Hobbyists, schools and clubs want a small desktop 3D printer that they can build from a kit, understand and alter. The design is open source, so owners must be able to remake or change any part of the frame and motion system singly, from published files, with the means of a hobby workshop. Assembly is by hand tools on a flat table.

The printer stands indoors on that table. It melts 3 mm ABS filament and lays it down in layers on a heated surface. It is fed by the four-pin 12 V lead of an ordinary computer supply, which the owner provides. If the power fails, the print head must not sink onto the work. The front carries the letter P on the left and the figure 1 on the right, in a contrasting colour.

| Subject | Target or limit |
|---|---|
| Volume | 200 kits a year |
| Build space, wide × deep × high | At least 125 × 135 × 120 mm |
| Heaviest print | 0.5 kg, anywhere in the build space |
| Speed in the plane of a layer | 100 mm/s |
| Layer thickness | 0.2 mm |
| Nozzle temperature | 230 °C |
| Print surface temperature | 105 °C |
| Supply | 12 V, 145 W at most |
| Room, with moving parts at their ends of travel; loose leads and filament left out | 350 wide × 500 deep × 410 mm high |
| Mass without supply | 4 kg at most |

## Design

**What the numbers ask**

Layers need little force. At 100 mm/s, a bead of 0.5 × 0.2 mm is 10 mm³/s, or 1.6 mm/s of 2.85 mm filament. For starts and turns I take 2 m/s², which reaches full speed in 2.5 mm. The harder cases are a 0.5 kg print at the very front of the bed, a head that must stay up without power, and 230 °C close to plastic parts.

**Which part moves where**

| Choice | Taken | Alternative, and why it loses |
|---|---|---|
| Depth motion | Bed moves: about 1.05 kg with a print | Fixed bed: bridge, carriage, columns and both lift motors move, over 2 kg |
| Bed rods | Travel with the bed through bushings in the base | Fixed rods: 66 mm of bushings plus 150 mm of travel need stands 216 mm apart; my base blocks are 84 mm deep |
| Lift | Two screws | Belt: 13 N of bridge and carriage would run down without power |
| Columns | Open at the top | Tied at the top: stiffer, but two more joints to align, and the bridge no longer lifts off |
| Filament drive | Geared | Direct: a third of the force |

**A short base under a long bed**

The bed is 294 mm long and sweeps 444 mm. Fully forward, with the print at its front edge, it would tip the base about the blocks' front edges. Print and bed give 5 N × 170 mm + 5.4 N × 49 mm = 1.1 N·m; base and bridge resist with 23 N × 42 mm = 1.0 N·m. The carriage hangs almost over that edge and is left out. So the board holder reaches forward and stands on the table 82 mm ahead of the columns. That moves the tipping line to about 63 mm ahead at mid-width, where 0.9 N·m meets 1.4 N·m. With the print at the right corner it is 1.0 N·m, and braking adds about 0.2. The masses are estimates.

The same load lifts the rear bushings with (5.4 × 70 + 5 × 191) / 42 = 32 N. Two cable ties on each bushing hold it in its saddle.

**Columns and bridge**

The columns are 8 mm ground shafts. At the top of travel, with the carriage at one end, its weight leans the nearer column forward by about 304 N·mm × 207² / (2 × 205,000 × 201) = 0.16 mm. A 6 mm shaft has a third of the section's stiffness and would give 0.5 mm, a whole bead.

Each bridge end rests on a nut on a 5/16-18 screw. The lead is 1.41 mm, an angle of under 4°, which steel on steel holds without power. The nuts only push upwards: if the nozzle lands on something, they run down out of their pockets, and no more than the weight of bridge and carriage presses.

**Motors against their loads**

All five motors are NEMA 17 steppers, taken at 0.24 N·m running and 0.36 N·m holding.

- **X and Y:** a ten-tooth XL pulley moves 50.8 mm a turn, so 100 mm/s is 118 rpm. The belt gives 0.24 / 0.0081 = 30 N. Accelerating the loaded bed takes 1.05 × 2 = 2.1 N, plus friction.
- **Z:** both motors share one driver, so each has half its torque. With a fifth passed by the thread, the pair lifts 2 × 2π × 0.2 × 0.12 / 0.00141 = 210 N, against 13 N.
- **Filament:** I allow 100 N at the strand, to be tested. On the bolt's 3.6 mm radius a bare motor gives 67 N. Through 43:13 teeth at 90% it gives 198 N.

Two springs of 32 N press the pinch roller through a 33:17 lever, so the strand is gripped with about 125 N. What the bolt's teeth can pull at that grip is to be tested.

**Keeping the heat where it belongs**

The bed heater is a copper track of 1.6 Ω: 90 W cold, and about 67 W at 105 °C as the copper's resistance rises. I estimate the loss at 50 W. Plywood below it insulates the rod ends. A cut-out opens at 120 °C.

The nozzle screws into a brass core with a 30 W ring heater. Above it, 22 mm of lined barrel separates the core's thread from the extruder's foot. Conduction is about 0.3 × 198·10⁻⁶ × 170 / 0.022 = 0.5 W, so no fan is fitted. That takes the foot to be at 60 °C, which must be measured; if its ABS softens, a fan must be added.

**What each piece is made of**

Twenty-two different shapes at 200 sets a year don't justify 22 moulds, and an owner couldn't alter a moulded part. They are printed. ABS is chosen because it stays firm beside warm motors.

| Pieces | Material | Process, and what it asks |
|---|---|---|
| Frame, bridge, carriage, extruder, gears, pulleys, ornaments | ABS | Filament printing; flat starting face, round seats upright where possible, rod sockets reamed |
| Bed | Plywood, 6 mm | Laser cut, holes drilled in a jig |
| Bed heater, controller | FR4 | Etched circuit boards |
| Barrel | PEEK | Turned; keeps the rod's outside |
| Heater core, nozzle | Brass C360 | Turned; the core's spanner flats are milled |
| Idler springs | Stainless steel 304 | Coiled |

Bought parts include the shafts, threaded rods, eleven LM8UU bushings, six 608 bearings, motors, belts, hobbed bolt, switches, drivers and fasteners.

**Leads that follow three axes**

The bed's leads roll in a loop behind the base. The carriage's leads rise in a bound loop to the bridge, then hang at the left down to the base. A clip or tie grips each loop at both ends, so that soldered joints don't bend. The hot end has its own plug under the extruder's motor.

**The bridge as a gauge**

1. Build both feet and the Y drive, and thread them on the two base rods. Add the electronics, columns and screws.
2. Pass the bed rods through their bushings; add rod ends, bed and belt.
3. Build the bridge apart, lower it on the columns and run it right down. Only then tighten the left block's nuts, so that the column spacing copies the bridge.
4. Slide the extruder onto the carriage's shelf and bolt it. Two screws release it for service, once its leads are out of the carriage's clip.

The bed is trammed across by turning one Z screw, and lengthwise by shims under the heater.

**Verdicts**

| Target | Verdict |
|---|---|
| Build space | Met: 140 × 150 × 135 mm |
| 0.5 kg print | To be tested for bed sag and tipping |
| 100 mm/s | Met by the drives: 30 N of belt pull against 2.1 N and friction; melting 10 mm³/s and print quality to be tested |
| 0.2 mm layers | Met in step size: 28 full motor steps a layer; evenness to be tested |
| Nozzle at 230 °C | Not shown: the PEEK barrel lasts at about 250 °C, so 250 − 230 = 20 °C is in hand, less the thermistor's error; PPS costs less, but should stay below 220 °C, 10 °C too little. PEEK softens above about 143 °C, so the creep of the barrel's hot thread must be worked out, and its hold is to be tested |
| Surface at 105 °C | To be tested |
| 12 V, 145 W | To be tested: heaters take 120 W cold, leaving 25 W for motors and board |
| Room | Met: 316 × 444 × 366 mm |
| Mass | To be weighed: estimated 3.5 kg |
| Head stays up | Met: the screws' angle is under 4°, and greased steel slips only above 5.7° (friction 0.1) |
| Owners can remake parts | Met in size for frame and motion parts: the largest print, 130 × 140 × 24 mm, fits the printer's own build space; shafts, screws and bearings are standard. The files must still be published |
| Assembly by hand tools | Not shown: pressing in shafts and bearings by hand is to be tried on a first kit |
| P and 1 | Met, in red |

These weak spots stay open, and the first must change before release:

- The hot end has no thermal fuse; the firmware must watch its thermistor. A shorted transistor would defeat that, so protection from a runaway heater is missed. The heater's lead needs a thermal fuse that stays closed with the nozzle at 230 °C and opens before the PTFE liner breaks down. Its place, rating and fixing have to be worked out by trial on the hot end; the model doesn't have it.
- There is no stop button; the supply's switch cuts the drives. The buyer must be asked whether the 12 V lead needs its own switch.
- Z has no upper stop, so the firmware must end its travel at 135 mm. At 135 mm the upper bushings already stand 4 mm past the column tops. Driven on, the bridge would come off 210 mm screws and drop with its hot nozzle, so the Z screws are 170 mm long: the nuts run out of thread 9 mm higher, with 35 mm of bushings still on each column. The bridge may then stand a thread out of level, and has to be trammed again.
- The printed belt grips have 0.4 mm of play, which belt tension must take up.

design.py (build123d, millimetres) builds the pieces and their assembly, and ends with product, the parts list, where each made piece names the folder of its shop programs. Its other words: bodies: what moves as one, the first standing still; joins: how the copies of a body hold; joints: a tree, each at 0 in the pose drawn; holds_by: the pair that keeps a setting, or hand, or load; flexible: thin and springy; couples: gears, screws, belts and cables; springs: their two ends; cables: drawn only; order: each copy with the way it comes from, and how far; show: about six seconds of the product at work; comes_out: pulls right out; prop: only held or worked on; bends: pressed aside as the other moves; carries: the load of its use; yearly: how many are made in a year; spec: the ratings, loads, sizes and flows of such a product; drives: what moves each axis; tools: tool points with their payload. Part 1 of 4:

FILE: design.py
"""Printrbot: an open-source kit 3D printer with a moving bed, two open columns and a geared extruder."""

from math import acos, atan, cos, degrees, pi, radians, sin, sqrt, tan

from build123d import *


RIGHT, LEFT, BACK, FRONT, UP, DOWN = (1, 0, 0), (-1, 0, 0), (0, 1, 0), (0, -1, 0), (0, 0, 1), (0, 0, -1)
SIDES = (1, -1)
STANDING = (Align.CENTER, Align.CENTER, Align.MIN)

# ---- Standard parts
ROD_D, ROD_CHAMFER, ROD_SEAT_SHORT = 8, 0.5, 0.28
STUD_D, STUD_PITCH, STUD_HOLE = 7.94, 25.4 / 18, 8.5  # 5/16-18 UNC
STUD_NUT_FLATS, STUD_NUT_H = 12.7, 6.7
BUSH_D, BUSH_L, BUSH_CAGE_D, BUSH_CAGE_L = 15, 24, 13, 23  # LM8UU
BEARING_D, BEARING_W, BEARING_RING_D = 22, 7, 12.5  # 608
ROD_SEAT, BUSH_SEAT, BEARING_SEAT = 7.94, BUSH_D - 0.08, BEARING_D - 0.08  # press fits in ABS: the rods' are reamed 5/16 inch; the others are printed upright and used as printed
WASHER_T = 1.6  # ISO 7089 M8
NUT_FLATS, NUT_H, LOCK_NUT_H = {3: 5.5, 4: 7, 8: 13}, {3: 2.4, 4: 3.2, 8: 6.8}, {3: 4, 4: 5, 8: 9.2}
M8_PITCH, M8_HEAD_H = 1.25, 5.3
CLEAR = {3: 3.4, 4: 4.5, 8: 8.4}
BOARD_HOLE_D, LEAD_HOLE_D = 3.2, 2.15
PILOT = {2.2: 1.7, 2.9: 2.3}
TRAP_PLAY, LEAD_IN = 0.3, 0.5
TIE_W, TIE_T, Y_TIE_TURN, X_TIE_TURN = 2.5, 1, 40, 90
THIN_LOOM_D, THICK_LOOM_D, CABLE_CLIP_W, CABLE_CLIP_T, CABLE_CLIP_REACH, CABLE_CLIP_PILOT_L = 4.8, 6.4, 8, 0.8, 5, 8.6  # nylon P-clips
MOTOR_W, MOTOR_L, MOTOR_HOLES, MOTOR_PILOT_D, MOTOR_PILOT_H = 42.3, 38, 31, 22, 2  # NEMA 17
MOTOR_CAP_L, MOTOR_CAP_CORNER, MOTOR_STACK_L, MOTOR_THREAD_L = 13, 3.5, 11, 4.5
MOTOR_BORE_D, MOTOR_ROOM_D, MOTOR_ROOM_L, MOTOR_LEAD_Z = 26, 37, 6, -34.5
SHAFT_D, SHAFT_L, SHAFT_FLAT = 5, 24, 2
MOTOR_OPENING, MOTOR_PLATE_T = MOTOR_PILOT_D + 1, 5
BELT_PITCH, BELT_W, BELT_BACK, BELT_ROOT, BELT_TIP = 5.08, 6.35, 0.76, 0.25, 1.52  # XL; heights from the pitch line
BELT_TOOTH_ROOT_W, BELT_TOOTH_TIP_W = 2.57, 1.37
BELT_PLAY, BELT_LIP, BELT_LIP_L = 0.4, 0.3, 1  # in the printed grips: a slot of 1.4 and a mouth of 1.1 for the belt's back of 1.0
SWITCH_L, SWITCH_T, SWITCH_HOLES, SWITCH_PIN_X, SWITCH_TIP_X = 19.8, 6.4, 9.5, 8.1, 7  # subminiature microswitch
SWITCH_BASE, SWITCH_TOP, SWITCH_PINS, SWITCH_TRIP, SWITCH_FREE = -2.9, 6.6, -6.4, 8.3, 10.3  # from the holes' line

# ---- Base
COLUMN_X, COLUMN_L, COLUMN_FOOT_Z = 105, 260, 30
SCREW_OFFSET, Z_SCREW_L = 31, 170  # the nuts run out of thread before the bridge leaves the columns
BASE_TOP, DECK_T, DECK_INSIDE, DECK_HALF, EAR_OUT = 63, 6, -24.5, 39, 22
DECK_Z = BASE_TOP - DECK_T
WALL_INSIDE, WALL_OUTSIDE, WALL_HALF, WALL_CORNER_R = -3, 7, 42, 2.5
ARCH_FOOT, ARCH_TOP, ARCH_H, SOCKET_BOSS_D = 25, 7, 26, 15
BASE_ROD_Y, BASE_ROD_ZS, BASE_ROD_L = -33, (48.5, 8.5), 286
Y_ROD_X, Y_ROD_Z, Y_ROD_L, Y_BUSH_Y, Y_TIE_PITCH = 92.5, 67.5, 280, 21, 13
SADDLE_WINDOW, TIE_DEPTH = 7, Y_ROD_Z - DECK_Z
COUPLER_Z, COUPLER_H, COUPLER_W, COUPLER_T, COUPLER_GAP, COUPLER_TURN = 70, 32, 21, 9.5, 0.8, 22
COUPLER_SCREW_Y, COUPLER_SCREW_ZS, COUPLER_RECESS = 6.8, (6, 24), 1.5
COUPLER_STEP = DECK_Z + SHAFT_L + 1 - COUPLER_Z
Z_SCREW_Z = COUPLER_Z + COUPLER_STEP + 1

# ---- Belt drives
PULLEY_TEETH, PULLEY_W, PULLEY_HUB_D, PULLEY_HUB_L, PULLEY_FLANGE_D = 10, 7.4, 20, 8, 19
PULLEY_R, FIRST_TOOTH = PULLEY_TEETH * BELT_PITCH / (2 * pi), BELT_PITCH / 4
SET_NUT_R, SET_SCREW_L = 3.9, 6
GUIDE_D, GUIDE_T, GUIDE_BOSS_D, GUIDE_H = 26, 1.5, 12, 2.5
IDLER_STACK = 2 * GUIDE_H + BEARING_W
Y_MOUNT_TOP, Y_MOTOR_Y, Y_CLAMP_X, Y_CLAMP_BOTTOM = 60, 3, (46, 68), 38
Y_BELT_Z = Y_MOUNT_TOP + IDLER_STACK / 2
ANCHOR_XS, ANCHOR_YS, ANCHOR_POST_D = (12.5, 33), (-194, 80), 7
ANCHOR_FLANGE_T, ANCHOR_WEB_YS, ANCHOR_JAW_Y, ANCHOR_WEB_X, ANCHOR_H, ANCHOR_NUT_ROOM = 4, (-7, 11), -2, 28.5, 25, 7
ANCHOR_SLOT = 2.6  # both anchors together take up one tooth
ANCHOR_POST_HALF, FOLD_TAIL, Y_BELT_TEETH = 3.5, 7, 71  # teeth from anchor to anchor
FOLD_R = ANCHOR_POST_D / 2 + BELT_TIP
Y_BELT_X = ANCHOR_XS[0] + FOLD_R
Y_IDLER_R = BEARING_D / 2 + BELT_BACK
Y_IDLER_X, Y_IDLER_Y = Y_BELT_X + Y_IDLER_R, PULLEY_R + Y_IDLER_R
Y_MOTOR_X = Y_IDLER_X + (Y_BELT_TEETH * BELT_PITCH - (ANCHOR_YS[1] - ANCHOR_YS[0]) - (pi - 2) * Y_IDLER_Y) / 2

# ---- Bed
BED_W, BED_L, BED_T, BED_Y, BED_Z, BED_CORNER_R = 186, 294, 6, -56, 86, 5
BED_EAR_L, BED_WAIST, BED_WAIST_RAMP = 41, 1.5, 3  # the sides step in between the rod ends
BED_TOP = BED_Z + BED_T
BED_WINDOW_AT, BED_WINDOW, BED_SPARE_HOLES = (0, 45), (24, 44, 3), [(86, -17), (-86, -17)]  # window: width, length, corner
BED_TIE_AT, BED_TIE_HOLES, BED_LOOM_D = (-5, 16), 7.2, 5
ROD_END_SCREW_X, ROD_END_YS = 85.5, (-190, 80)
ROD_END_L, ROD_END_R, ROD_END_RISE, ROD_END_NECK, ROD_END_SLIT, ROD_END_JAW = 10, 8, 1.5, (-10.5, -2), 1.2, 4.5  # from the rod's axis
ROD_END_BLEND, ROD_END_CORNER_R, ROD_END_EDGE = 3, 1.5, 0.8
HEATER_W, HEATER_T, HEATER_Y, HEATER_HOLES = 166, 1.6, -103, 157
HEATER_TOP = BED_TOP + HEATER_T
TAPE_T, TAPE_SIZE, TAPE_LAP_L, TAPE_LAP_W = 0.1, (150, 154), 142, 4
HEATER_OHMS, HEATER_PADS = 1.6, {"plus": (8, 80), "minus": (-8, 80), "sense": (2, 80), "return": (-2, 80)}
SENSOR_WINDOW_AT, SENSOR_WINDOW = (0, HEATER_Y - BED_Y + 19), (14, 50, 3)
CUT_OUT_Y, CUT_OUT = HEATER_Y + 4, (7.5, 20, 3.8)  # KSD9700
HEATER_SCREWS = [(x, HEATER_Y + y) for x in (-HEATER_HOLES / 2, HEATER_HOLES / 2) for y in (-HEATER_HOLES / 2, HEATER_HOLES / 2)]
ROD_END_SCREWS = [(side * ROD_END_SCREW_X, y) for side in SIDES for y in ROD_END_YS]
BED_HOLES = [(x, y - BED_Y) for x, y in HEATER_SCREWS + BED_SPARE_HOLES + ROD_END_SCREWS + [(x, y) for x in ANCHOR_XS for y in ANCHOR_YS] + [(BED_TIE_AT[0] + side * BED_TIE_HOLES / 2, BED_TIE_AT[1]) for side in SIDES]]

# ---- Bridge
BRIDGE_Z, END_H, END_INSIDE, END_FRONT, END_OUTSIDE, END_CORNER_R = 206, 44, -9, -30, 22, 3
NUT_HOUSING_R, MOTOR_END_BACK, BUSH_LEDGE = 13, 11, 2
X_ROD_Y, X_ROD_ZS, X_ROD_L = -21, (241, 215), 240
X_BELT_Y, X_BELT_Z = NUT_HOUSING_R + IDLER_STACK / 2, 235
X_IDLER_R = BEARING_D / 2 + BELT_TIP
X_MOTOR_X, X_MOTOR_Y, X_MOTOR_Z = -97, 37, X_BELT_Z - PULLEY_R
X_IDLER_X, X_IDLER_Z = 121, X_BELT_Z - X_IDLER_R
BRIDGE_CLIP_AT, LOOP_CLIP_AT = (-150.5, 0, 228), (-124.5, -5, BRIDGE_Z + END_H)
STOP_SCREW_AT, STOP_SCREW_L, STOP_TIP_Z, STOP_NUT_Z = (-123.5, 39.5), 35, 187, 4
STOP_NUT_TOP = STOP_NUT_Z + LOCK_NUT_H[3] + TRAP_PLAY
ORNAMENT_T, ORNAMENT_H, ORNAMENT_W, ORNAMENT_Z, ORNAMENT_XS = 8.5, 42, 30, 207, (-130, 108)

# ---- Carriage, from the filament's line
CARRIAGE_X, CARRIAGE_W, CARRIAGE_CORE_W, CARRIAGE_TOP = 25, 50, 25, 260
CARRIAGE_R, WING_FRONT, X_TIE_X = TIE_DEPTH, 4, 20
WAIST_DEPTH, WAIST_Z, CARRIAGE_SLIT = 2, -6, 1.2
CROWN_ANGLE, CROWN_DEPTHS = 50, (9.5, 7.75)  # the upper seat's runs into the slit, and the lower one's is bridged
SHELF_T, SHELF_SLOT, SHELF_KNEE, SHELF_BLEND = 3.5, 17, 5, 2
RIGHT_WEB_T, LEFT_WEB_T, WEB_TIP_Y = 4, 2.8, -8
WEB_BELLY_Y, LEFT_WEB_ZS, RIGHT_WEB_ZS = -30, (6, -3, -18), (11.5, 7, WAIST_Z)  # the lower edge at tip, belly and core, from the upper rod's axis
ARM_X, ARM_LUG_X, ARM_LUG_Z, ARM_FOOT_END, ARM_FOOT_T = (10, 20), (3, 13), 238.5, 31, 7
ARM_SCREW_AT, ARM_KEY_X, ARM_KEY = (20, 228), 27.5, (3, 1.5)
ARM_NUT_DEPTH, TENSIONER_NUT_DEPTH, CARRIAGE_CLIP_AT = 3.5, 6, (-X_TIE_X, (WING_FRONT + CARRIAGE_R) / 2)
LEAD_PLUG, LEAD_PLUG_NOSE, LEAD_PLUG_Z, LEAD_TIE_Z = (25, 7, 7.4), 8, -24.5, -28.5  # Micro-Fit 3.0 for the hot end's leads, mated, tied under the extruder's motor
CLIP_X, CLIP_Y, CLIP_Z, CLIP_TOP_R = (21, 27), (13, 23.5), (230.5, 255.5), 3.5
CLIP_CHEEK_Y = 10  # the front of the cheek that carries the belt's pull past the fold
CLIP_FOOT_X, CLIP_FLOOR_X, CLIP_FOLD_X, CLIP_FOLD_R, CLIP_TAIL = (23, 35.5), 27, 25.5, 2, 31
PULL_SCREW_Z, JACK_SCREW_Z, JACK_SCREW_L = 244, 251, 20
JACK_NUT_DEPTH, JACK_SOCKET = 2, 1.5

# ---- Extruder, from the middle of its foot
NOZZLE_Y, NOZZLE_Z, FILAMENT_D, FILAMENT_BORE = -62, 191, 2.85, 3.5
FOOT_HOLES, FOOT_HALF, FOOT_T, BODY_HALF, BODY_H = 50, 34, 6, 14, 56
FOOT_CORNER_R, FOOT_EDGE_RS, RIM_T, RIM_PLAY = 8, (2.5, 1), 2, 0.25  # edges: upper and lower
TOWER_X, BOLT_Z, PINCH = (-18, 7.6), 35, 1.4
GROOVE_D, GROOVE_R, HOB_TEETH, HOB_DEPTH = 7.2, 2, 24, 0.3
BOLT_X, ROLLER_X = -PINCH - GROOVE_D / 2, PINCH + BEARING_D / 2
BOLT_SHANK_D, BOLT_L, BOLT_THREAD_L = 7.96, 50, 13  # M8 hobbed bolt
MODULE, WHEEL_TEETH, PINION_TEETH, PROFILE_SHIFT, PRESSURE_ANGLE, HELIX_ANGLE, BACKLASH = 1.5, 43, 13, 0.25, 20, 30, 0.3
GEAR_CENTRES = MODULE * (WHEEL_TEETH + PINION_TEETH) / 2
WHEEL_W, WHEEL_WEB, WHEEL_RIM_D, WHEEL_HUB_D, WHEEL_BLENDS = 13, 6, 54, 20, (2, 5)  # blends at hub and rim
WHEEL_HOLES = [(9.5, 20.5, 21), (6, 22.5, 57), (3.5, 14, 57)]  # diameter, radius, first angle; five of each
PINION_W, PINION_HUB_L, PINION_FLARE = 14, 7.5, 1.5
E_MOTOR_X, E_MOTOR_Y, E_MOTOR_TURN, E_EAR_R, E_SCREW_RECESS, E_SLOT = BOLT_X - GEAR_CENTRES, -5, 60, 6, 3, 1
E_MOTOR_SCREWS = [(E_MOTOR_X + MOTOR_HOLES / sqrt(2) * cos(a), BOLT_Z + MOTOR_HOLES / sqrt(2) * sin(a)) for a in (radians(E_MOTOR_TURN + k) for k in (45, -45, -135))]
HINGE_AT, HINGE_R, HINGE_HALF, HINGE_NUT_DEPTH = (14.5, 18), 4.5, 5, 5
IDLER_X, IDLER_HALF, IDLER_FOOT_Z, AXLE_L, AXLE_MOUTH = (10, 21.5), 12.5, 17, 24, 7
IDLER_OPENS = 48  # degrees with the spring screws out
TENSION_Y, TENSION_Z, TENSION_NUT_X = 7, 51, 3.5
SPRING_D, SPRING_WIRE, SPRING_FITTED, SPRING_FREE, SPRING_COILS = 6, 1, 11, 13.5, 5.5  # 32 N each; the roller presses with 125 N
FOOT_NUT_DEPTH, BARREL_NUT_DEPTH = 4, 4.5
CLAMP_HALF, CLAMP_GAP, CLAMP_PLAY, CLAMP_RECESS = 12, 1, 0.25, 3
FILAMENT_FROM, FILAMENT_TO, FILAMENT_BEND_R, FILAMENT_BEND, FILAMENT_FREE = 17, 123, 25, 24, 28

# ---- Hot end, heights from the nozzle's tip
NOZZLE_TIP_D, NOZZLE_CONE_H, NOZZLE_H, NOZZLE_FLATS, ORIFICE_D = 1.5, 6.5, 9, 12.7, 0.5
HOT_THREAD_D, HOT_PITCH, HOT_THREAD_END, HOT_RELIEF = 6, 1, 0.6, (4.8, 1.5)  # M6 on nozzle and core
NOZZLE_THREAD_L, NOZZLE_GAP, NOZZLE_NOSE_D, MELT_D, MELT_FLOOR = 9, 0.5, 4.8, 3.2, 2.5
CORE_D, CORE_FLANGE_D, CORE_HEATED_L, CORE_FLANGE_L, CORE_LEAD_IN = 9.4, 12.4, 16, 6, 0.3
CORE_THREAD_L, CORE_TAP_L, CORE_SEAT, CORE_FLATS, RING_HEATER_L = 16, 10.5, (5, 12), 10, 15.5
SENSOR_D, SENSOR_DEPTH = 2.1, 3
BARREL_D, BARREL_NECK_D, BARREL_NECK_L, BARREL_SOCKET = 15.875, 13.6, 11.5, 12  # 5/8 inch rod
BARREL_GROOVE_D, BARREL_GROOVE_W, BARREL_TAP_L, BARREL_BORE, LINER_D = 12, 3.2, 15, 6.4, 6.35
BARREL_SCREW_X = (BARREL_GROOVE_D + 3) / 2
BARREL_FROM = NOZZLE_H + CORE_HEATED_L + CORE_FLANGE_L
BARREL_L = CARRIAGE_TOP + BARREL_SOCKET - NOZZLE_Z - BARREL_FROM
SLEEVE_DS, SLEEVE_GRIP = (15.5, 17), 0.2

X_REACH, Y_RANGE, FIRST_LAYER, Z_UP = 70, (-35, 115), 0.2, 38
X_RANGE = (-X_REACH - CARRIAGE_X, X_REACH - CARRIAGE_X)
Z_RANGE = (round(HEATER_TOP + TAPE_T + FIRST_LAYER - NOZZLE_Z, 1), Z_UP)
X_SWITCH_AT = (ARM_LUG_X[0] + X_RANGE[0] - SWITCH_TRIP, 22, BRIDGE_Z + END_H)
Y_SWITCH_AT = (30, ANCHOR_YS[0] + ANCHOR_WEB_YS[1] + Y_RANGE[1] + SWITCH_TRIP, Y_MOUNT_TOP)
Z_SWITCH_AT = (STOP_SCREW_AT[0] + SWITCH_T / 2, STOP_SCREW_AT[1] - SWITCH_TIP_X + 0.5, STOP_TIP_Z + Z_RANGE[0] - SWITCH_TRIP)  # its lever's tip under the stop screw
Z_HOLDER_SCREW_ZS = (44, 56)
BOARD_W, BOARD_L, BOARD_T, BOARD_AT, BOARD_HOLES = 100, 60, 1.6, (-40, 12, 9), (92, 52)
PLUG_PITCH, TERMINAL_PITCH, TERMINAL_X = 2.54, 5.08, 44.3  # Molex KK 254 plugs and screw terminals
MOTOR_PLUGS = {"E": (-35, -26), "X": (-22.5, -26), "left Z": (-10, -26), "right Z": (2.5, -26), "Y": (15, -26)}  # on the board
SENSOR_PLUGS = {"X switch": (-46, 3.5, 90), "hot end": (-46, 10.3, 90), "Z switch": (-46, 17.1, 90), "Y switch": (26, -26, 0), "bed": (34, -26, 0)}
TERMINAL_YS = {"supply": 15.5, "bed": 3.5, "hot end": -8.5}
DRIVER_XS, DRIVER_Y = {"E": -37, "X": -18.3, "Z": 0.4, "Y": 19.1}, -11.5  # on the board
DRIVER, DRIVER_HEADER_H, DRIVER_CHIP, SINK = (15.2, 20.3), 2.5, (5, 0.9), (9, 12)  # Pololu A4988 carrier and its heat sink
HOLDER_T, HOLDER_BAR, HOLDER_EYE_L, HOLDER_POST_D, SPINE_H, SPINE_FORK_H = 3, 8, 8, 7, 8.5, 21
LOOM_CLIP_AT, SUPPLY_CLIP_AT, BED_CLIP_AT = (HOLDER_EYE_L / 2 - COLUMN_X - WALL_INSIDE, -76, 14), (24, 35, 11.5), (-6, 54, 24)
SOCKET_BASE_H, PLUG_TOP, TERMINAL_HALF, TERMINAL_ENTRY_Z = 3.3, 16, 4.6, 4
WRAP_AT, WRAP_WAY, WRAP_L, WRAP_DS = (-150, -30.5, 220), (0, -2, -4.5), 46, (7.8, 9.4)
BINDING_AT, BINDING_WAY, BINDING_L, BINDING_DS = (-67, -21, 322), (-3, 0, -2), 14, (5.8, 6.8)
SUPPLY_PLUG_AT, SUPPLY_PLUG = (188, 139, 0), (24, 10, 10)


# ======== Features that many pieces share
def seat(at, axis=UP, turn=0):
    """A place at a point, with its z along axis."""
    return Plane(at, x_dir=BACK if axis[0] else RIGHT, z_dir=axis).location * Rot(0, 0, turn)


def block(xs, ys, zs, mode=Mode.ADD):
    with Locations((min(xs), min(ys), min(zs))):
        Box(*(abs(b - a) for a, b in (xs, ys, zs)), align=Align.MIN, mode=mode)


def boss(at, axis, d, length, mode=Mode.ADD):
    with Locations(seat(at, axis)):
        Cylinder(d / 2, length, align=STANDING, mode=mode)


def bore(at, axis, d, depth, lead_in=0):
    boss(at, axis, d, depth, Mode.SUBTRACT)
    if lead_in:
        taper(at, axis, d + 2 * lead_in, d)


def taper(at, axis, wide, narrow):
    """A 45 degree funnel."""
    with Locations(seat(at, axis)):
        Cone(wide / 2, narrow / 2, (wide - narrow) / 2, align=STANDING, mode=Mode.SUBTRACT)


def drill_point(d):
    return d / 2 / tan(radians(59))


def rod_socket(at, axis, depth):
    """The rod's chamfer seats in the drill's point."""
    bore(at, axis, ROD_SEAT, depth - ROD_SEAT_SHORT, LEAD_IN)
    with Locations(seat(at, axis) * Pos(0, 0, depth - ROD_SEAT_SHORT)):
        Cone(ROD_SEAT / 2, 0, drill_point(ROD_SEAT), align=STANDING, mode=Mode.SUBTRACT)


def hexagon(at, axis, flats, depth, turn=0, mode=Mode.SUBTRACT):
    with BuildSketch(Plane(seat(at, axis, turn))) as outline:
        RegularPolygon(flats / 2, 6, major_radius=False)
    extrude(outline.sketch, amount=depth, mode=mode)


def turned(*points, mode=Mode.ADD):
    """A body of revolution about z through (radius, height) points."""
    with BuildSketch(Plane.XZ) as section:
        Polygon(*points, align=None)
    revolve(section.sketch, Axis.Z, mode=mode)


def both(half):
    return (-half, half)


def set_screw_seat(end_z, screw_z, way):
    """Nut slot from a hub's end face, and the hole for its M3 set screw along x."""
    block((SET_NUT_R - TRAP_PLAY, SET_NUT_R + NUT_H[3]), both((NUT_FLATS[3] + TRAP_PLAY) / 2), (end_z, screw_z + way * 3.4), Mode.SUBTRACT)
    bore((0, 0, screw_z), RIGHT, 3.2, PULLEY_HUB_D / 2)


# ======== Belts
def belt_run(x, y, heading, side, tooth, legs, play):
    """Faces of a toothed belt. side: 1 if the teeth are on the left; tooth: the way to the first one; legs: a length, or (radius, degrees) turning toward the teeth; play: room on the toothed side."""
    place, faces, root = Pos(x, y) * Rot(0, 0, heading), [], BELT_ROOT + play
    across = lambda p, along, v: (p * Pos(along, side * v)).position
    for leg in legs:
        if isinstance(leg, tuple):
            length, r = leg[0] * radians(abs(leg[1])), leg[0] * side * (1 if leg[1] > 0 else -1)
            ahead = lambda s: place * Pos(0, r) * Rot(0, 0, degrees(s / r)) * Pos(0, -r)
            rims = [Edge.make_three_point_arc(*(across(ahead(length * k / 2), 0, v) for k in range(3))) for v in (-BELT_BACK, root)]
        else:
            length, ahead = leg, lambda s: place * Pos(s, 0)
            rims = [Edge.make_line(across(place, 0, v), across(place, leg, v)) for v in (-BELT_BACK, root)]
        faces.append(Face(Wire([rims[0], Edge.make_line(rims[0] @ 1, rims[1] @ 1), rims[1], Edge.make_line(rims[1] @ 0, rims[0] @ 0)])))
        while tooth < length - (leg is legs[-1]) * BELT_TOOTH_ROOT_W / 2:
            half = [(BELT_TOOTH_ROOT_W / 2, -0.2), (BELT_TOOTH_ROOT_W / 2, root), (BELT_TOOTH_TIP_W / 2, BELT_TIP + play)]
            faces.append(Face(Wire.make_polygon([across(ahead(tooth), u, v) for u, v in half + [(-u, v) for u, v in half[::-1]]])))
            tooth += BELT_PITCH
        place, tooth = ahead(length), tooth - length
    return [f if f.normal_at().Z > 0 else -f for f in faces]


def x_belt_outline(play=0):
    """Seen from the front, about the motor's axis; one end lies in the arm, and the other is folded back round the clip's bar."""
    span = X_IDLER_X - X_MOTOR_X
    slope = 2 * degrees(atan((X_IDLER_R - PULLEY_R) / span))
    with BuildSketch() as outline:
        add(belt_run(-PULLEY_R, 0, 90, -1, FIRST_TOOTH, [(PULLEY_R, 90), ARM_X[1] - X_MOTOR_X], play))
        add(belt_run(-PULLEY_R, 0, -90, 1, BELT_PITCH - FIRST_TOOTH, [(PULLEY_R, 90 - slope), span, (X_IDLER_R, 180 + slope), X_IDLER_X - CLIP_FOLD_X, (CLIP_FOLD_R, -180), CLIP_TAIL], play))
    return outline.sketch


def make_x_belt():
    with BuildPart() as belt:
        extrude(x_belt_outline(), amount=BELT_W / 2, both=True)
    return belt.part


def y_belt_outline(play=0):
    """Seen from above, about the motor's axis: round the pulley and both guide bearings, with the front end folded round its post."""
    wraps, (front, rear) = [(PULLEY_R, 90), Y_MOTOR_X - Y_IDLER_X, (Y_IDLER_R, -90)], [abs(y - Y_MOTOR_Y) - Y_IDLER_Y for y in ANCHOR_YS]
    with BuildSketch() as outline:
        add(belt_run(PULLEY_R, 0, -90, -1, BELT_PITCH - FIRST_TOOTH, [*wraps, front + ANCHOR_POST_HALF, (FOLD_R, 180), FOLD_TAIL], play))
        add(belt_run(PULLEY_R, 0, 90, 1, FIRST_TOOTH, [*wraps, rear + ANCHOR_WEB_YS[1]], play))
    return outline.sketch


def make_y_belt():
    with BuildPart() as belt:
        extrude(y_belt_outline(), amount=BELT_W / 2, both=True)
    return belt.part


def make_pulley():
    """Ten teeth for the XL belt; the hub is one flange."""
    outside, top = PULLEY_R - BELT_ROOT, PULLEY_W / 2 + PULLEY_HUB_L
    cone = PULLEY_FLANGE_D / 2 - outside
    with BuildPart() as pulley:
        with BuildSketch():
            Circle(outside)
            with PolarLocations(0, PULLEY_TEETH, degrees(FIRST_TOOTH / PULLEY_R)):
                Polygon((outside - 1.5, -0.8), (outside, -1.55), (outside, 1.55), (outside - 1.5, 0.8), align=None, mode=Mode.SUBTRACT)
        extrude(amount=PULLEY_W / 2, both=True)
        boss((0, 0, PULLEY_W / 2), UP, PULLEY_HUB_D, PULLEY_HUB_L)
        turned((0, -PULLEY_W / 2), (outside, -PULLEY_W / 2), (outside + cone, -PULLEY_W / 2 - cone), (outside + cone, -IDLER_STACK / 2), (0, -IDLER_STACK / 2))
        bore((0, 0, top), DOWN, SHAFT_D + 0.1, 2 * top, LEAD_IN)
        set_screw_seat(top, top - PULLEY_HUB_L / 2, -1)
    return pulley.part


def make_belt_guide():
    """A flange that keeps the belt on a 608; its boss bears on the inner ring only."""
    with BuildPart() as guide:
        boss((0, 0, 0), UP, GUIDE_D, GUIDE_T)
        boss((0, 0, 0), UP, GUIDE_BOSS_D, GUIDE_H)
        bore((0, 0, 0), UP, CLEAR[8], GUIDE_H)
    return guide.part


# ======== Base
def base_block():
    """The right block, about its column: a wall on two legs, and a deck with two saddles and the Z motor's ear."""
    saddle_x, vee = Y_ROD_X - COLUMN_X, BUSH_D / 2 * sqrt(2)
    with BuildPart() as base:
        with BuildSketch(Plane.YZ.offset(WALL_INSIDE)) as wall:
            Rectangle(2 * WALL_HALF, BASE_TOP, align=(Align.CENTER, Align.MIN))
            Polygon((-ARCH_FOOT, 0), (ARCH_FOOT, 0), (ARCH_TOP, ARCH_H), (-ARCH_TOP, ARCH_H), align=None, mode=Mode.SUBTRACT)
            fillet(wall.vertices().filter_by(lambda v: abs(v.Y - ARCH_H) < 0.1), 6)
        extrude(amount=WALL_OUTSIDE - WALL_INSIDE)
        fillet(base.edges().filter_by(Axis.Z), WALL_CORNER_R)
        with BuildSketch(Plane.XY.offset(DECK_Z)) as deck:
            half = [(EAR_OUT, MOTOR_W / 2), (WALL_OUTSIDE + 3, MOTOR_W / 2), (WALL_OUTSIDE - 1, MOTOR_W / 2 + 4), (WALL_INSIDE + WALL_CORNER_R, WALL_HALF), (WALL_INSIDE - 2, DECK_HALF), (DECK_INSIDE, DECK_HALF)]
            Polygon(*half, *[(x, -y) for x, y in half[::-1]], align=None)
            fillet(deck.vertices().group_by(Axis.X)[0] + deck.vertices().group_by(Axis.X)[-1], 3)
            with Locations((SCREW_OFFSET, 0)):
                Circle(MOTOR_OPENING / 2, mode=Mode.SUBTRACT)
        extrude(amount=DECK_T)
        boss((WALL_OUTSIDE - SOCKET_BOSS_D / 2, 0, ARCH_H), UP, SOCKET_BOSS_D - 0.4, DECK_Z - ARCH_H)
        with BuildSketch(Plane.XZ):  # rib under the deck, between the saddles
            Polygon((DECK_INSIDE + 4, DECK_Z), (WALL_INSIDE, DECK_Z - 18), (WALL_INSIDE, DECK_Z), align=None)
        extrude(amount=3, both=True)
        for side in SIDES:
            with BuildSketch(Plane.XZ.offset(-side * Y_BUSH_Y)):  # vee for an LM8UU
                half = [(SADDLE_WINDOW / 2, DECK_Z), (SADDLE_WINDOW / 2, Y_ROD_Z - vee + SADDLE_WINDOW / 2), (vee, Y_ROD_Z)]
                Polygon(*[(saddle_x + u, z) for u, z in half], *[(saddle_x - u, z) for u, z in half[::-1]], align=None)
            extrude(amount=BUSH_L / 2 + 0.15, both=True, mode=Mode.SUBTRACT)
            with Locations((saddle_x, side * Y_BUSH_Y, DECK_Z)), GridLocations(BUSH_D + 1.6, Y_TIE_PITCH, 2, 2):
                Box(1.8, TIE_W + 0.7, DECK_T, align=STANDING, mode=Mode.SUBTRACT)
            bore((SCREW_OFFSET - MOTOR_HOLES / 2, side * MOTOR_HOLES / 2, DECK_Z), UP, CLEAR[3], DECK_T)
        rod_socket((0, 0, BASE_TOP), DOWN, BASE_TOP - COLUMN_FOOT_Z)
        for z in BASE_ROD_ZS:
            bore((WALL_INSIDE, BASE_ROD_Y, z), RIGHT, STUD_HOLE, WALL_OUTSIDE - WALL_INSIDE)
    return base.part


def make_base_block_right():
    return base_block()


def make_base_block_left():
    with BuildPart() as base:
        add(mirror(base_block(), Plane.YZ, mode=Mode.PRIVATE))
        for z in Z_HOLDER_SCREW_ZS:  # for the switch holder
            bore((-WALL_OUTSIDE, Z_SWITCH_AT[1], z), RIGHT, PILOT[2.9], 8.5)
        bore((-WALL_OUTSIDE, -BASE_ROD_Y, BASE_ROD_ZS[1]), RIGHT, CLEAR[3], WALL_OUTSIDE - WALL_INSIDE)  # for the board holder
    return base.part


def make_coupler_half():
    """Two of these clamp the motor shaft and the Z screw."""
    with BuildPart() as half:
        block((COUPLER_GAP / 2, COUPLER_T), both(COUPLER_W / 2), (0, COUPLER_H))
        chamfer(half.faces().sort_by(Axis.X)[-1].edges().filter_by(Axis.Y), 0.6)
        bore((0, 0, 0), UP, SHAFT_D, COUPLER_STEP + 1)
        bore((0, 0, COUPLER_H), DOWN, STUD_D, COUPLER_H - COUPLER_STEP - 1)
        for y in both(COUPLER_SCREW_Y):
            for z in COUPLER_SCREW_ZS:
                bore((0, y, z), RIGHT, CLEAR[3], COUPLER_T)
                hexagon((COUPLER_T, y, z), LEFT, NUT_FLATS[3] + TRAP_PLAY, COUPLER_RECESS, 30)
    return half.part


def make_y_motor_mount():
    """About the motor's axis: a plate for motor, guide bearings and switch, clamped on the upper base rod, with a leg at the back."""
    under, idler_x, switch_x, switch_y = Y_MOUNT_TOP - MOTOR_PLATE_T, Y_IDLER_X - Y_MOTOR_X, Y_SWITCH_AT[0] - Y_MOTOR_X, Y_SWITCH_AT[1] - Y_MOTOR_Y
    clamp_xs, edge, rod_y, front = [x - Y_MOTOR_X for x in Y_CLAMP_X], MOTOR_W / 2 + 2, BASE_ROD_Y - Y_MOTOR_Y, -WALL_HALF - Y_MOTOR_Y
    with BuildPart() as mount:
        with BuildSketch(Plane.XY.offset(under)):
            with Locations((idler_x - 8, 0)):
                RectangleRounded(MOTOR_HOLES / 2 + 3.5 - idler_x + 8, 2 * edge, 3, align=(Align.MIN, Align.CENTER))
            with Locations((idler_x, Y_IDLER_Y), (idler_x, -Y_IDLER_Y)):
                Circle(10)
            with Locations((switch_x - 1.5, 0)):
                Rectangle(15, -switch_y, align=(Align.CENTER, Align.MAX))
        extrude(amount=MOTOR_PLATE_T)
        block((switch_x - 9, switch_x + 9), (switch_y - 4, switch_y + 4), (Y_MOUNT_TOP - 9, Y_MOUNT_TOP))
        with BuildSketch(Plane.YZ.offset(clamp_xs[0])) as clamp:
            Polygon((front, Y_CLAMP_BOTTOM), (1 - edge, Y_CLAMP_BOTTOM), (1 - edge, Y_MOUNT_TOP), (front, Y_MOUNT_TOP), align=None)
            fillet(clamp.vertices().group_by(Axis.Y)[0], 4)
        extrude(amount=clamp_xs[1] - clamp_xs[0])
        block(clamp_xs, (edge - 1, edge + 6), (0, Y_MOUNT_TOP))
        bore((clamp_xs[0], rod_y, BASE_ROD_ZS[0]), RIGHT, STUD_HOLE, clamp_xs[1] - clamp_xs[0])
        bore((clamp_xs[0], rod_y, BASE_ROD_ZS[0]), LEFT, 16.8, 30)  # lets washer and nut pass
        with Locations((0, 0, Y_MOUNT_TOP)):
            Hole(MOTOR_OPENING / 2, MOTOR_PLATE_T)
            with GridLocations(MOTOR_HOLES, MOTOR_HOLES, 2, 2):
                Hole(CLEAR[3] / 2, MOTOR_PLATE_T)
        for side in SIDES:
            bore((idler_x, side * Y_IDLER_Y, under), UP, CLEAR[8], MOTOR_PLATE_T)
            bore((switch_x + side * SWITCH_HOLES / 2, switch_y, Y_MOUNT_TOP), DOWN, PILOT[2.2], 8)
    return mount.part


def make_z_switch_holder():
    """A post on the left block, about the switch's holes."""
    thick, foot = -COLUMN_X - WALL_OUTSIDE - Z_SWITCH_AT[0], Z_HOLDER_SCREW_ZS[0] - Z_SWITCH_AT[2]
    with BuildPart() as holder:
        with BuildSketch(Plane.YZ):
            with Locations((0, foot - 6)):
                RectangleRounded(17, 10 - foot, 3, align=(Align.CENTER, Align.MIN))
        extrude(amount=thick)
        for z in Z_HOLDER_SCREW_ZS:
            bore((0, 0, z - Z_SWITCH_AT[2]), RIGHT, CLEAR[3], thick)
        for y in both(SWITCH_HOLES / 2):
            bore((0, y, 0), RIGHT, PILOT[2.2], thick)
    return holder.part


def make_board_holder():
    """A frame with posts for the board and for the clips of the supply's and the bed's leads. Its spine is forked over the lower base rod and screwed to the left block;
    its front end carries the hanging loom's clip, and stands on the table ahead of the blocks."""
    wall_x, rod_z, rod_y, back = -COLUMN_X - WALL_INSIDE - BOARD_AT[0], BASE_ROD_ZS[1], BASE_ROD_Y - BOARD_AT[1], -BASE_ROD_Y - BOARD_AT[1]
    loom, supply, bed = (Vector(at) - (*BOARD_AT[:2], 0) for at in (LOOM_CLIP_AT, SUPPLY_CLIP_AT, BED_CLIP_AT))
    with BuildPart() as holder:
        with BuildSketch():
            RectangleRounded(BOARD_HOLES[0] + HOLDER_BAR, BOARD_HOLES[1] + HOLDER_BAR, HOLDER_BAR / 2)
            RectangleRounded(BOARD_HOLES[0] - HOLDER_BAR, BOARD_HOLES[1] - HOLDER_BAR, 3, mode=Mode.SUBTRACT)
        extrude(amount=HOLDER_T)
        block((wall_x, -BOARD_HOLES[0] / 2), both(BOARD_HOLES[1] / 2), (0, HOLDER_T))
        block((BOARD_HOLES[0] / 2, supply.X), [supply.Y + u for u in both(HOLDER_POST_D / 2)], (0, 2 * HOLDER_T))
        with BuildSketch(Plane.YZ.offset(wall_x)) as spine:
            Polygon((loom.Y - 6, 0), (back + rod_z, 0), (back + rod_z, 2 * rod_z), (back - 6, 2 * rod_z), (back - 13, SPINE_H), (rod_y + 21, SPINE_H), (rod_y + 10, SPINE_FORK_H),
                    (rod_y - 10, SPINE_FORK_H), (rod_y - 24, loom.Z), (loom.Y - 6, loom.Z), align=None)
            fillet(spine.vertices().filter_by(lambda v: v.Y > 0), 2)
            with Locations((rod_y, 0)):
                SlotCenterToCenter(2 * rod_z, STUD_HOLE, rotation=90, mode=Mode.SUBTRACT)
        extrude(amount=HOLDER_EYE_L)
        bore((wall_x, back, rod_z), RIGHT, PILOT[2.9], HOLDER_EYE_L)
        boss((supply.X, supply.Y, 0), UP, HOLDER_POST_D, supply.Z)
        with BuildSketch(Plane.YZ.offset(bed.X)):
            Polygon((BOARD_HOLES[1] / 2, 0), (bed.Y + HOLDER_BAR / 2, 0), (bed.Y + HOLDER_BAR / 2, bed.Z), (bed.Y - HOLDER_BAR / 2, bed.Z), (BOARD_L / 2 + 1, 2 * HOLDER_T), (BOARD_HOLES[1] / 2, HOLDER_T), align=None)
        extrude(amount=HOLDER_BAR / 2, both=True)
        for clip in (loom, supply, bed):
            bore(clip, DOWN, PILOT[2.9], CABLE_CLIP_PILOT_L)
        with GridLocations(*BOARD_HOLES, 2, 2):
            boss((0, 0, 0), UP, HOLDER_POST_D, BOARD_AT[2])
            bore((0, 0, 0), UP, PILOT[2.9], BOARD_AT[2])
    return holder.part


def make_controller():
    with BuildPart() as board:
        with BuildSketch():
            Rectangle(BOARD_W, BOARD_L)
            with GridLocations(*BOARD_HOLES, 2, 2):
                Circle(BOARD_HOLE_D / 2, mode=Mode.SUBTRACT)
        extrude(amount=BOARD_T)
    return board.part


# ======== Bed
def bed_waist(side):
    """The step in one side, anticlockwise round the bed."""
    edge, ear = BED_W / 2, BED_L / 2 - BED_EAR_L
    return [(side * x, side * y) for x, y in ((edge, -ear), (edge - BED_WAIST, BED_WAIST_RAMP - ear), (edge - BED_WAIST, ear - BED_WAIST_RAMP), (edge, ear))]


def make_bed():
    with BuildPart() as bed:
        with BuildSketch():
            RectangleRounded(BED_W, BED_L, BED_CORNER_R)
            for side in SIDES:
                Polygon(*bed_waist(side), align=None, mode=Mode.SUBTRACT)
            with Locations(BED_WINDOW_AT):
                RectangleRounded(*BED_WINDOW, mode=Mode.SUBTRACT)
            with Locations(SENSOR_WINDOW_AT):
                RectangleRounded(*SENSOR_WINDOW, mode=Mode.SUBTRACT)
            with Locations(BED_HOLES):
                Circle(CLEAR[3] / 2, mode=Mode.SUBTRACT)
        extrude(amount=BED_T)
    return bed.part


def make_heater():
    with BuildPart() as heater:
        with BuildSketch():
            Rectangle(HEATER_W, HEATER_W)
            with GridLocations(HEATER_HOLES, HEATER_HOLES, 2, 2):
                Circle(BOARD_HOLE_D / 2, mode=Mode.SUBTRACT)
            with Locations(HEATER_PADS["plus"], HEATER_PADS["minus"]):
                Circle(LEAD_HOLE_D / 2, mode=Mode.SUBTRACT)
        extrude(amount=HEATER_T)
    return heater.part


def make_rod_end():
    """A slit eye for a Y rod, thicker toward its neck. One screw bolts the bed down on the neck and draws the eye shut."""
    screw_x, top, (inside, neck) = ROD_END_SCREW_X - Y_ROD_X, BED_Z - Y_ROD_Z, ROD_END_NECK
    with BuildPart() as end:
        with BuildSketch(Plane.XZ) as outline:
            with Locations((0, ROD_END_RISE)):
                Circle(ROD_END_R)
            with Locations((inside, -ROD_END_JAW)):
                Rectangle(neck - inside, top + ROD_END_JAW, align=Align.MIN)
            fillet(outline.vertices().sort_by_distance((neck, ROD_END_R, 0))[0], ROD_END_BLEND)
            fillet(outline.vertices().group_by(Axis.X)[0].sort_by(Axis.Y)[0], ROD_END_CORNER_R)
        extrude(amount=ROD_END_L / 2, both=True)
        chamfer([edge for face in end.faces().filter_by(Plane.XZ) for edge in face.edges()], ROD_END_EDGE)
        bore((0, -ROD_END_L / 2, 0), BACK, ROD_SEAT, ROD_END_L)
        block((inside, 0), both(ROD_END_L), both(ROD_END_SLIT / 2), Mode.SUBTRACT)
        hexagon((screw_x, 0, -ROD_END_JAW), DOWN, NUT_FLATS[3] + TRAP_PLAY, NUT_H[3], 30)
        bore((screw_x, 0, top), DOWN, CLEAR[3], top + ROD_END_JAW)
    return end.part


def make_belt_anchor():
    """About its post's top. The belt's teeth lock in the slot between post and web; the web strikes the home switch. It slides on its screws to tension the belt."""
    far, back, roof, jaw = ANCHOR_XS[1] - ANCHOR_XS[0], FOLD_R + BELT_BACK, Y_BELT_Z + BELT_W / 2 - BED_Z, (ANCHOR_JAW_Y, ANCHOR_WEB_YS[1])
    teeth = Pos(Y_MOTOR_X - ANCHOR_XS[0], Y_MOTOR_Y - ANCHOR_YS[0], roof + BELT_PLAY / 2) * y_belt_outline(BELT_PLAY)
    with BuildPart() as anchor:
        with BuildSketch():
            with Locations((far / 2, 0)):
                SlotCenterToCenter(far, 11)
        extrude(amount=-ANCHOR_FLANGE_T)
        with BuildSketch():
            SlotCenterToCenter(2 * ANCHOR_POST_HALF, ANCHOR_POST_D, rotation=90)
        extrude(amount=-ANCHOR_H)
        block((0, back), jaw, (-ANCHOR_H, 0))
        block((back, ANCHOR_WEB_X - ANCHOR_XS[0]), ANCHOR_WEB_YS, (-ANCHOR_H, 0))
        block((0, back), ANCHOR_WEB_YS, (-ANCHOR_FLANGE_T - ANCHOR_NUT_ROOM - 2, 0))  # solid beside the nut's room
        extrude(teeth, amount=-ANCHOR_H, mode=Mode.SUBTRACT)
        block((back - BELT_LIP, back), jaw, [roof - BELT_W - BELT_PLAY / 2 - u for u in (0, BELT_LIP_L)])
        block((-ANCHOR_POST_D, (NUT_FLATS[3] + TRAP_PLAY) / 2), both(3.3 + ANCHOR_SLOT / 2), (-ANCHOR_FLANGE_T - ANCHOR_NUT_ROOM, -ANCHOR_FLANGE_T), Mode.SUBTRACT)
        with BuildSketch():
            with Locations((0, 0), (far, 0)):
                SlotCenterToCenter(ANCHOR_SLOT, CLEAR[3], rotation=90)
        extrude(amount=-ANCHOR_FLANGE_T, mode=Mode.SUBTRACT)
    return anchor.part


# ======== Bridge
def bridge_end(back):
    """A right-handed end about its column: sockets for the X rods, a bore for two LM8UU, and the housing that rests on the Z nut."""
    lean = radians(42)
    with BuildPart() as end:
        with BuildSketch() as plan:
            Polygon((END_INSIDE, END_FRONT), (END_OUTSIDE, END_FRONT), (SCREW_OFFSET + NUT_HOUSING_R * sin(lean), -NUT_HOUSING_R * cos(lean)), (SCREW_OFFSET, back), (END_INSIDE, back), align=None)
            fillet(plan.vertices().filter_by(lambda v: v.X < SCREW_OFFSET), END_CORNER_R)
            with Locations((SCREW_OFFSET, 0)):
                Circle(NUT_HOUSING_R)
        extrude(amount=END_H)
        bore((0, 0, END_H), DOWN, BUSH_SEAT, END_H - BUSH_LEDGE, 0.3)
        taper((0, 0, BUSH_LEDGE), DOWN, BUSH_SEAT, BUSH_SEAT - 2 * BUSH_LEDGE)
        bore((SCREW_OFFSET, 0, 0), UP, STUD_D + 1.5, END_H)
        hexagon((SCREW_OFFSET, 0, 0), UP, STUD_NUT_FLATS + TRAP_PLAY, STUD_NUT_H, 30)
        for z in X_ROD_ZS:
            rod_socket((END_INSIDE, X_ROD_Y, z - BRIDGE_Z), RIGHT, X_ROD_L / 2 - COLUMN_X - END_INSIDE)
    return end.part

def make_idler_end():
    x, z, nut_y = X_IDLER_X - COLUMN_X, X_IDLER_Z - BRIDGE_Z, NUT_HOUSING_R - MOTOR_PLATE_T
    with BuildPart() as end:
        add(bridge_end(NUT_HOUSING_R))
        bore((x, NUT_HOUSING_R, z), FRONT, CLEAR[8], 17.5)  # the idler's bolt and its nut's slot
        block([x + u for u in both((NUT_FLATS[8] + TRAP_PLAY) / 2)], (nut_y - LOCK_NUT_H[8] - TRAP_PLAY, nut_y), (0, z + 7.8), Mode.SUBTRACT)
    return end.part


def make_motor_end():
    x, z, plate = X_MOTOR_X + COLUMN_X, X_MOTOR_Z - BRIDGE_Z, X_MOTOR_Y - MOTOR_PLATE_T
    stop_x, stop_y, switch_x = STOP_SCREW_AT[0] + COLUMN_X, STOP_SCREW_AT[1], X_SWITCH_AT[0] + COLUMN_X
    clip, loop_clip = (Vector(at) + (COLUMN_X, 0, -BRIDGE_Z) for at in (BRIDGE_CLIP_AT, LOOP_CLIP_AT))
    with BuildPart() as end:
        add(mirror(bridge_end(MOTOR_END_BACK), Plane.YZ, mode=Mode.PRIVATE))
        block((stop_x - 5, x + MOTOR_W / 2), (plate, X_MOTOR_Y), (0, END_H))  # motor plate and its wall
        block((stop_x - 5, stop_x + 5), (MOTOR_END_BACK - 1, stop_y), (0, END_H))
        boss((stop_x, stop_y, 0), UP, 10, END_H)
        block((switch_x - 10, switch_x + 4), (MOTOR_END_BACK - END_CORNER_R, plate), (END_H - 9, END_H))  # rib under the switch
        with BuildSketch(Plane.XZ.offset(-plate)):  # passes the pulley, and is pointed to print without support
            with Locations((x, z)):
                Circle(MOTOR_OPENING / 2)
                Rectangle(MOTOR_OPENING / 2, MOTOR_OPENING / 2, rotation=-135, align=Align.MIN)
        extrude(amount=-MOTOR_PLATE_T, mode=Mode.SUBTRACT)
        for v in both(MOTOR_HOLES / 2):  # on the side that the belt's pull lifts
            bore((x + MOTOR_HOLES / 2, plate, z + v), BACK, CLEAR[3], MOTOR_PLATE_T)
        block((clip.X, clip.X + 4), both(CABLE_CLIP_W / 2), (clip.Z - 5, END_H))  # pad for the loom's clip
        bore(clip, RIGHT, PILOT[2.9], CABLE_CLIP_PILOT_L)
        bore(loop_clip, DOWN, PILOT[2.9], CABLE_CLIP_PILOT_L)
        for y in both(SWITCH_HOLES / 2):
            bore((switch_x, X_SWITCH_AT[1] + y, END_H), DOWN, PILOT[2.2], 8)
        bore((stop_x, stop_y, 0), UP, CLEAR[3], END_H)
        bore((stop_x, stop_y, END_H), DOWN, 6.2, END_H - 13)
        for z, wide in ((13, 6.2), (STOP_NUT_Z, NUT_FLATS[3] + TRAP_PLAY - 0.1)):
            taper((stop_x, stop_y, z), DOWN, wide, CLEAR[3])
        block([stop_x + u for u in both((NUT_FLATS[3] + TRAP_PLAY) / 2)], (stop_y - 3.4, stop_y + 5), (STOP_NUT_Z, STOP_NUT_TOP), Mode.SUBTRACT)
    return end.part


def make_left_ornament():
    stem, bowl = 13, 28
    with BuildPart() as ornament:
        with BuildSketch():
            Rectangle(stem, ORNAMENT_H, align=Align.MIN)
            with Locations((0, ORNAMENT_H - bowl)):
                Rectangle(ORNAMENT_W + 1 - bowl / 2, bowl, align=Align.MIN)
            with Locations((ORNAMENT_W + 1 - bowl / 2, ORNAMENT_H - bowl / 2)):
                Circle(bowl / 2)
                SlotOverall(11, 7, rotation=90, mode=Mode.SUBTRACT)
        extrude(amount=ORNAMENT_T)
    return ornament.part


def make_right_ornament():
    stem, foot, flag = (10, 21), 8, (33, 39)
    with BuildPart() as ornament:
        with BuildSketch() as outline:
            Polygon((0.5, 0), (ORNAMENT_W, 0), (ORNAMENT_W, foot), (stem[1], foot + 1), (stem[1], ORNAMENT_H), (stem[0] + 2, ORNAMENT_H), (1, flag[1]), (1, flag[0] - 1), (stem[0], flag[0]), (stem[0], foot + 1), (0.5, foot - 1), align=None)
            fillet(outline.vertices(), 1)
        extrude(amount=ORNAMENT_T)
    return ornament.part


# ======== Carriage
def shelf_web(plan, heights):
    """A web under the shelf. Its lower edge is an arc from its tip to the core."""
    under, tip, root = CARRIAGE_TOP - X_ROD_ZS[0] - SHELF_T, NOZZLE_Y - X_ROD_Y + WEB_TIP_Y, WAIST_DEPTH - CARRIAGE_R
    with BuildPart(mode=Mode.PRIVATE) as web:
        with BuildSketch(Plane.YZ):
            with BuildLine():
                edge = ThreePointArc(*zip((tip, WEB_BELLY_Y, root), heights))
                Polyline(edge @ 1, (root, under), (tip, under), edge @ 0)
            make_face()
        extrude(amount=FOOT_HALF, both=True)
        with BuildSketch(Plane.XY.offset(under)):
            Polygon(*plan, align=None)
        extrude(amount=under - heights[-1], dir=DOWN, mode=Mode.INTERSECT)
    return web.part


def make_carriage():
    """About the upper rod's axis: a slit core that the arm's screw draws shut on three LM8UU, wings for their ties, and the extruder's shelf on two curved webs."""
    top, lower, nozzle, core, waist = CARRIAGE_TOP - X_ROD_ZS[0], X_ROD_ZS[1] - X_ROD_ZS[0], NOZZLE_Y - X_ROD_Y, CARRIAGE_CORE_W / 2, WAIST_DEPTH - CARRIAGE_R
    ear, half, corner = (size - RIM_T - RIM_PLAY for size in (FOOT_HALF, BODY_HALF, FOOT_CORNER_R))
    knee, tip, lean = nozzle + SHELF_KNEE, nozzle + WEB_TIP_Y, radians(CROWN_ANGLE)
    left = [(-core, waist), (-core, -CARRIAGE_R), (-ear, knee), (-ear, nozzle - half + corner), (LEFT_WEB_T - ear, nozzle - half + corner), (LEFT_WEB_T - ear, knee - 1), (LEFT_WEB_T - core, -CARRIAGE_R - 2), (LEFT_WEB_T - core, waist)]
    right = [(core, waist), (core - RIGHT_WEB_T, waist), (core - RIGHT_WEB_T, tip), (core, tip)]
    with BuildPart() as carriage:
        with BuildSketch(Plane.YZ):
            with Locations((0, lower)):
                Circle(CARRIAGE_R)
            Polygon((CARRIAGE_R, lower), (CARRIAGE_R, top), (-CARRIAGE_R, top), (-CARRIAGE_R, WAIST_Z + WAIST_DEPTH), (waist, WAIST_Z), (waist, lower), align=None)
        extrude(amount=core, both=True)
        block(both(CARRIAGE_W / 2), (WING_FRONT, CARRIAGE_R), both(BUSH_D / 2))
        block((-CARRIAGE_W / 2, 0), (WING_FRONT, CARRIAGE_R), (0, top))  # carries the loom's clip
        with BuildSketch(Plane.XY.offset(top)) as shelf:
            with Locations((0, nozzle)):
                RectangleRounded(2 * ear, 2 * half, corner)
            Polygon((-core, -CARRIAGE_R), (-ear, knee), (-ear, nozzle), (core, nozzle), (core, -CARRIAGE_R), align=None)
            fillet(shelf.vertices().sort_by_distance((core, nozzle + half, 0))[0], SHELF_BLEND)
            with Locations((0, nozzle - half)):
                SlotCenterToCenter(2 * half, SHELF_SLOT, rotation=90, mode=Mode.SUBTRACT)
            with Locations([(x, nozzle) for x in both(FOOT_HOLES / 2)]):
                Circle(CLEAR[4] / 2, mode=Mode.SUBTRACT)
        extrude(amount=-SHELF_T)
        add(shelf_web(left, LEFT_WEB_ZS))
        add(shelf_web(right, RIGHT_WEB_ZS))
        block([ARM_KEY_X - CARRIAGE_X + u for u in both(ARM_KEY[0] / 2)], (CARRIAGE_R, CARRIAGE_R + ARM_KEY[1]), (lower + 6, top))  # key for the belt arm
        bore((-CARRIAGE_W / 2, 0, 0), RIGHT, BUSH_D, CARRIAGE_W)
        bore((core, 0, lower), LEFT, BUSH_D, 2 * core, LEAD_IN)
        block(both(core), both(CARRIAGE_SLIT / 2), (lower, 0), Mode.SUBTRACT)
        with BuildSketch(Plane.YZ):  # the seats are teardrops, to print without support
            for z, depth in zip((0, lower), CROWN_DEPTHS):
                flank = [(BUSH_D / 2 * cos(lean), BUSH_D / 2 * sin(lean)), ((BUSH_D / 2 / sin(lean) - depth) * tan(lean), depth)]
                Polygon(*[(u, z - v) for u, v in flank[::-1]], *[(-u, z - v) for u, v in flank], align=None)
        extrude(amount=core, both=True, mode=Mode.SUBTRACT)
        block((-X_TIE_X - TIE_W / 2 - 0.4, -X_TIE_X + TIE_W / 2 + 0.4), (0, CARRIAGE_R), (BUSH_D / 2, BUSH_D / 2 + 1.8), Mode.SUBTRACT)
        bore((ARM_SCREW_AT[0] - CARRIAGE_X, waist, ARM_SCREW_AT[1] - X_ROD_ZS[0]), BACK, CLEAR[4], 2 * CARRIAGE_R)
        bore((*CARRIAGE_CLIP_AT, top), DOWN, PILOT[2.9], CABLE_CLIP_PILOT_L)
    return carriage.part


ARM_AT, CLIP_AT = (ARM_X[0], X_BELT_Y, X_BELT_Z), (CLIP_X[0], X_BELT_Y, X_BELT_Z)
JAW_YS, JAW_ZS, JAW_HALF = [y - X_BELT_Y for y in CLIP_Y], [z - X_BELT_Z for z in CLIP_Z], (BELT_W + BELT_PLAY) / 2


def belt_jaw(origin, xs):
    """A slot for two of the X belt's teeth, open at the back, with a lip that keeps them in."""
    extrude(seat((X_MOTOR_X - origin[0], -JAW_HALF, -PULLEY_R), FRONT) * x_belt_outline(BELT_PLAY), amount=-2 * BELT_W, mode=Mode.SUBTRACT)
    block(xs, (JAW_HALF, JAW_YS[1]), (BELT_BACK - BELT_LIP, BELT_BACK))


def make_belt_arm():
    """About the belt's pitch line. Reaches from the carriage's back to the belt and grips its left end; its lug takes the clip's screws and strikes the home switch."""
    width, lug, lug_z, (bottom, top) = ARM_X[1] - ARM_X[0], [x - ARM_X[0] for x in ARM_LUG_X], ARM_LUG_Z - X_BELT_Z, JAW_ZS
    foot, screw = X_ROD_Y + CARRIAGE_R - X_BELT_Y, (ARM_SCREW_AT[0] - ARM_X[0], ARM_SCREW_AT[1] - X_BELT_Z)
    with BuildPart() as arm:
        with BuildSketch(Plane.YZ):
            Polygon((foot, top), (foot, bottom + 3), (JAW_YS[0] - 3, bottom + 3), (JAW_YS[0], bottom), (JAW_YS[1], bottom), (JAW_YS[1], top), align=None)
        extrude(amount=width)
        block((lug[1], width), (foot, JAW_YS[1]), (lug_z, top), Mode.SUBTRACT)
        with BuildSketch(Plane.XY.offset(lug_z)):
            Polygon((0, foot), (0, JAW_YS[1]), (lug[0], JAW_YS[1]), (lug[0], foot - lug[0]), align=None)
        extrude(amount=top - lug_z, dir=UP)
        block((0, ARM_FOOT_END - ARM_X[0]), (foot, foot + ARM_FOOT_T), (screw[1] - 7, top))
        block([ARM_KEY_X - ARM_X[0] + u for u in both(ARM_KEY[0] / 2 + 0.15)], (foot, foot + ARM_KEY[1] + 0.3), (screw[1] - 7, top), Mode.SUBTRACT)
        bore((screw[0], foot, screw[1]), BACK, CLEAR[4], ARM_FOOT_T)
        hexagon((screw[0], foot + ARM_FOOT_T, screw[1]), FRONT, NUT_FLATS[4] + TRAP_PLAY, ARM_NUT_DEPTH)
        belt_jaw(ARM_AT, (0, width))
        block((width - 1.2, width), (-JAW_HALF, JAW_YS[1]), (-BELT_TIP - BELT_PLAY, 0), Mode.SUBTRACT)
        bore((lug[0], 0, PULL_SCREW_Z - X_BELT_Z), RIGHT, CLEAR[3], lug[1] - lug[0])
        hexagon((lug[0], 0, PULL_SCREW_Z - X_BELT_Z), RIGHT, NUT_FLATS[3] + TRAP_PLAY, TENSIONER_NUT_DEPTH, 30)
        bore((lug[1], 0, JACK_SCREW_Z - X_BELT_Z), LEFT, CLEAR[3], JACK_SOCKET)
    return arm.part
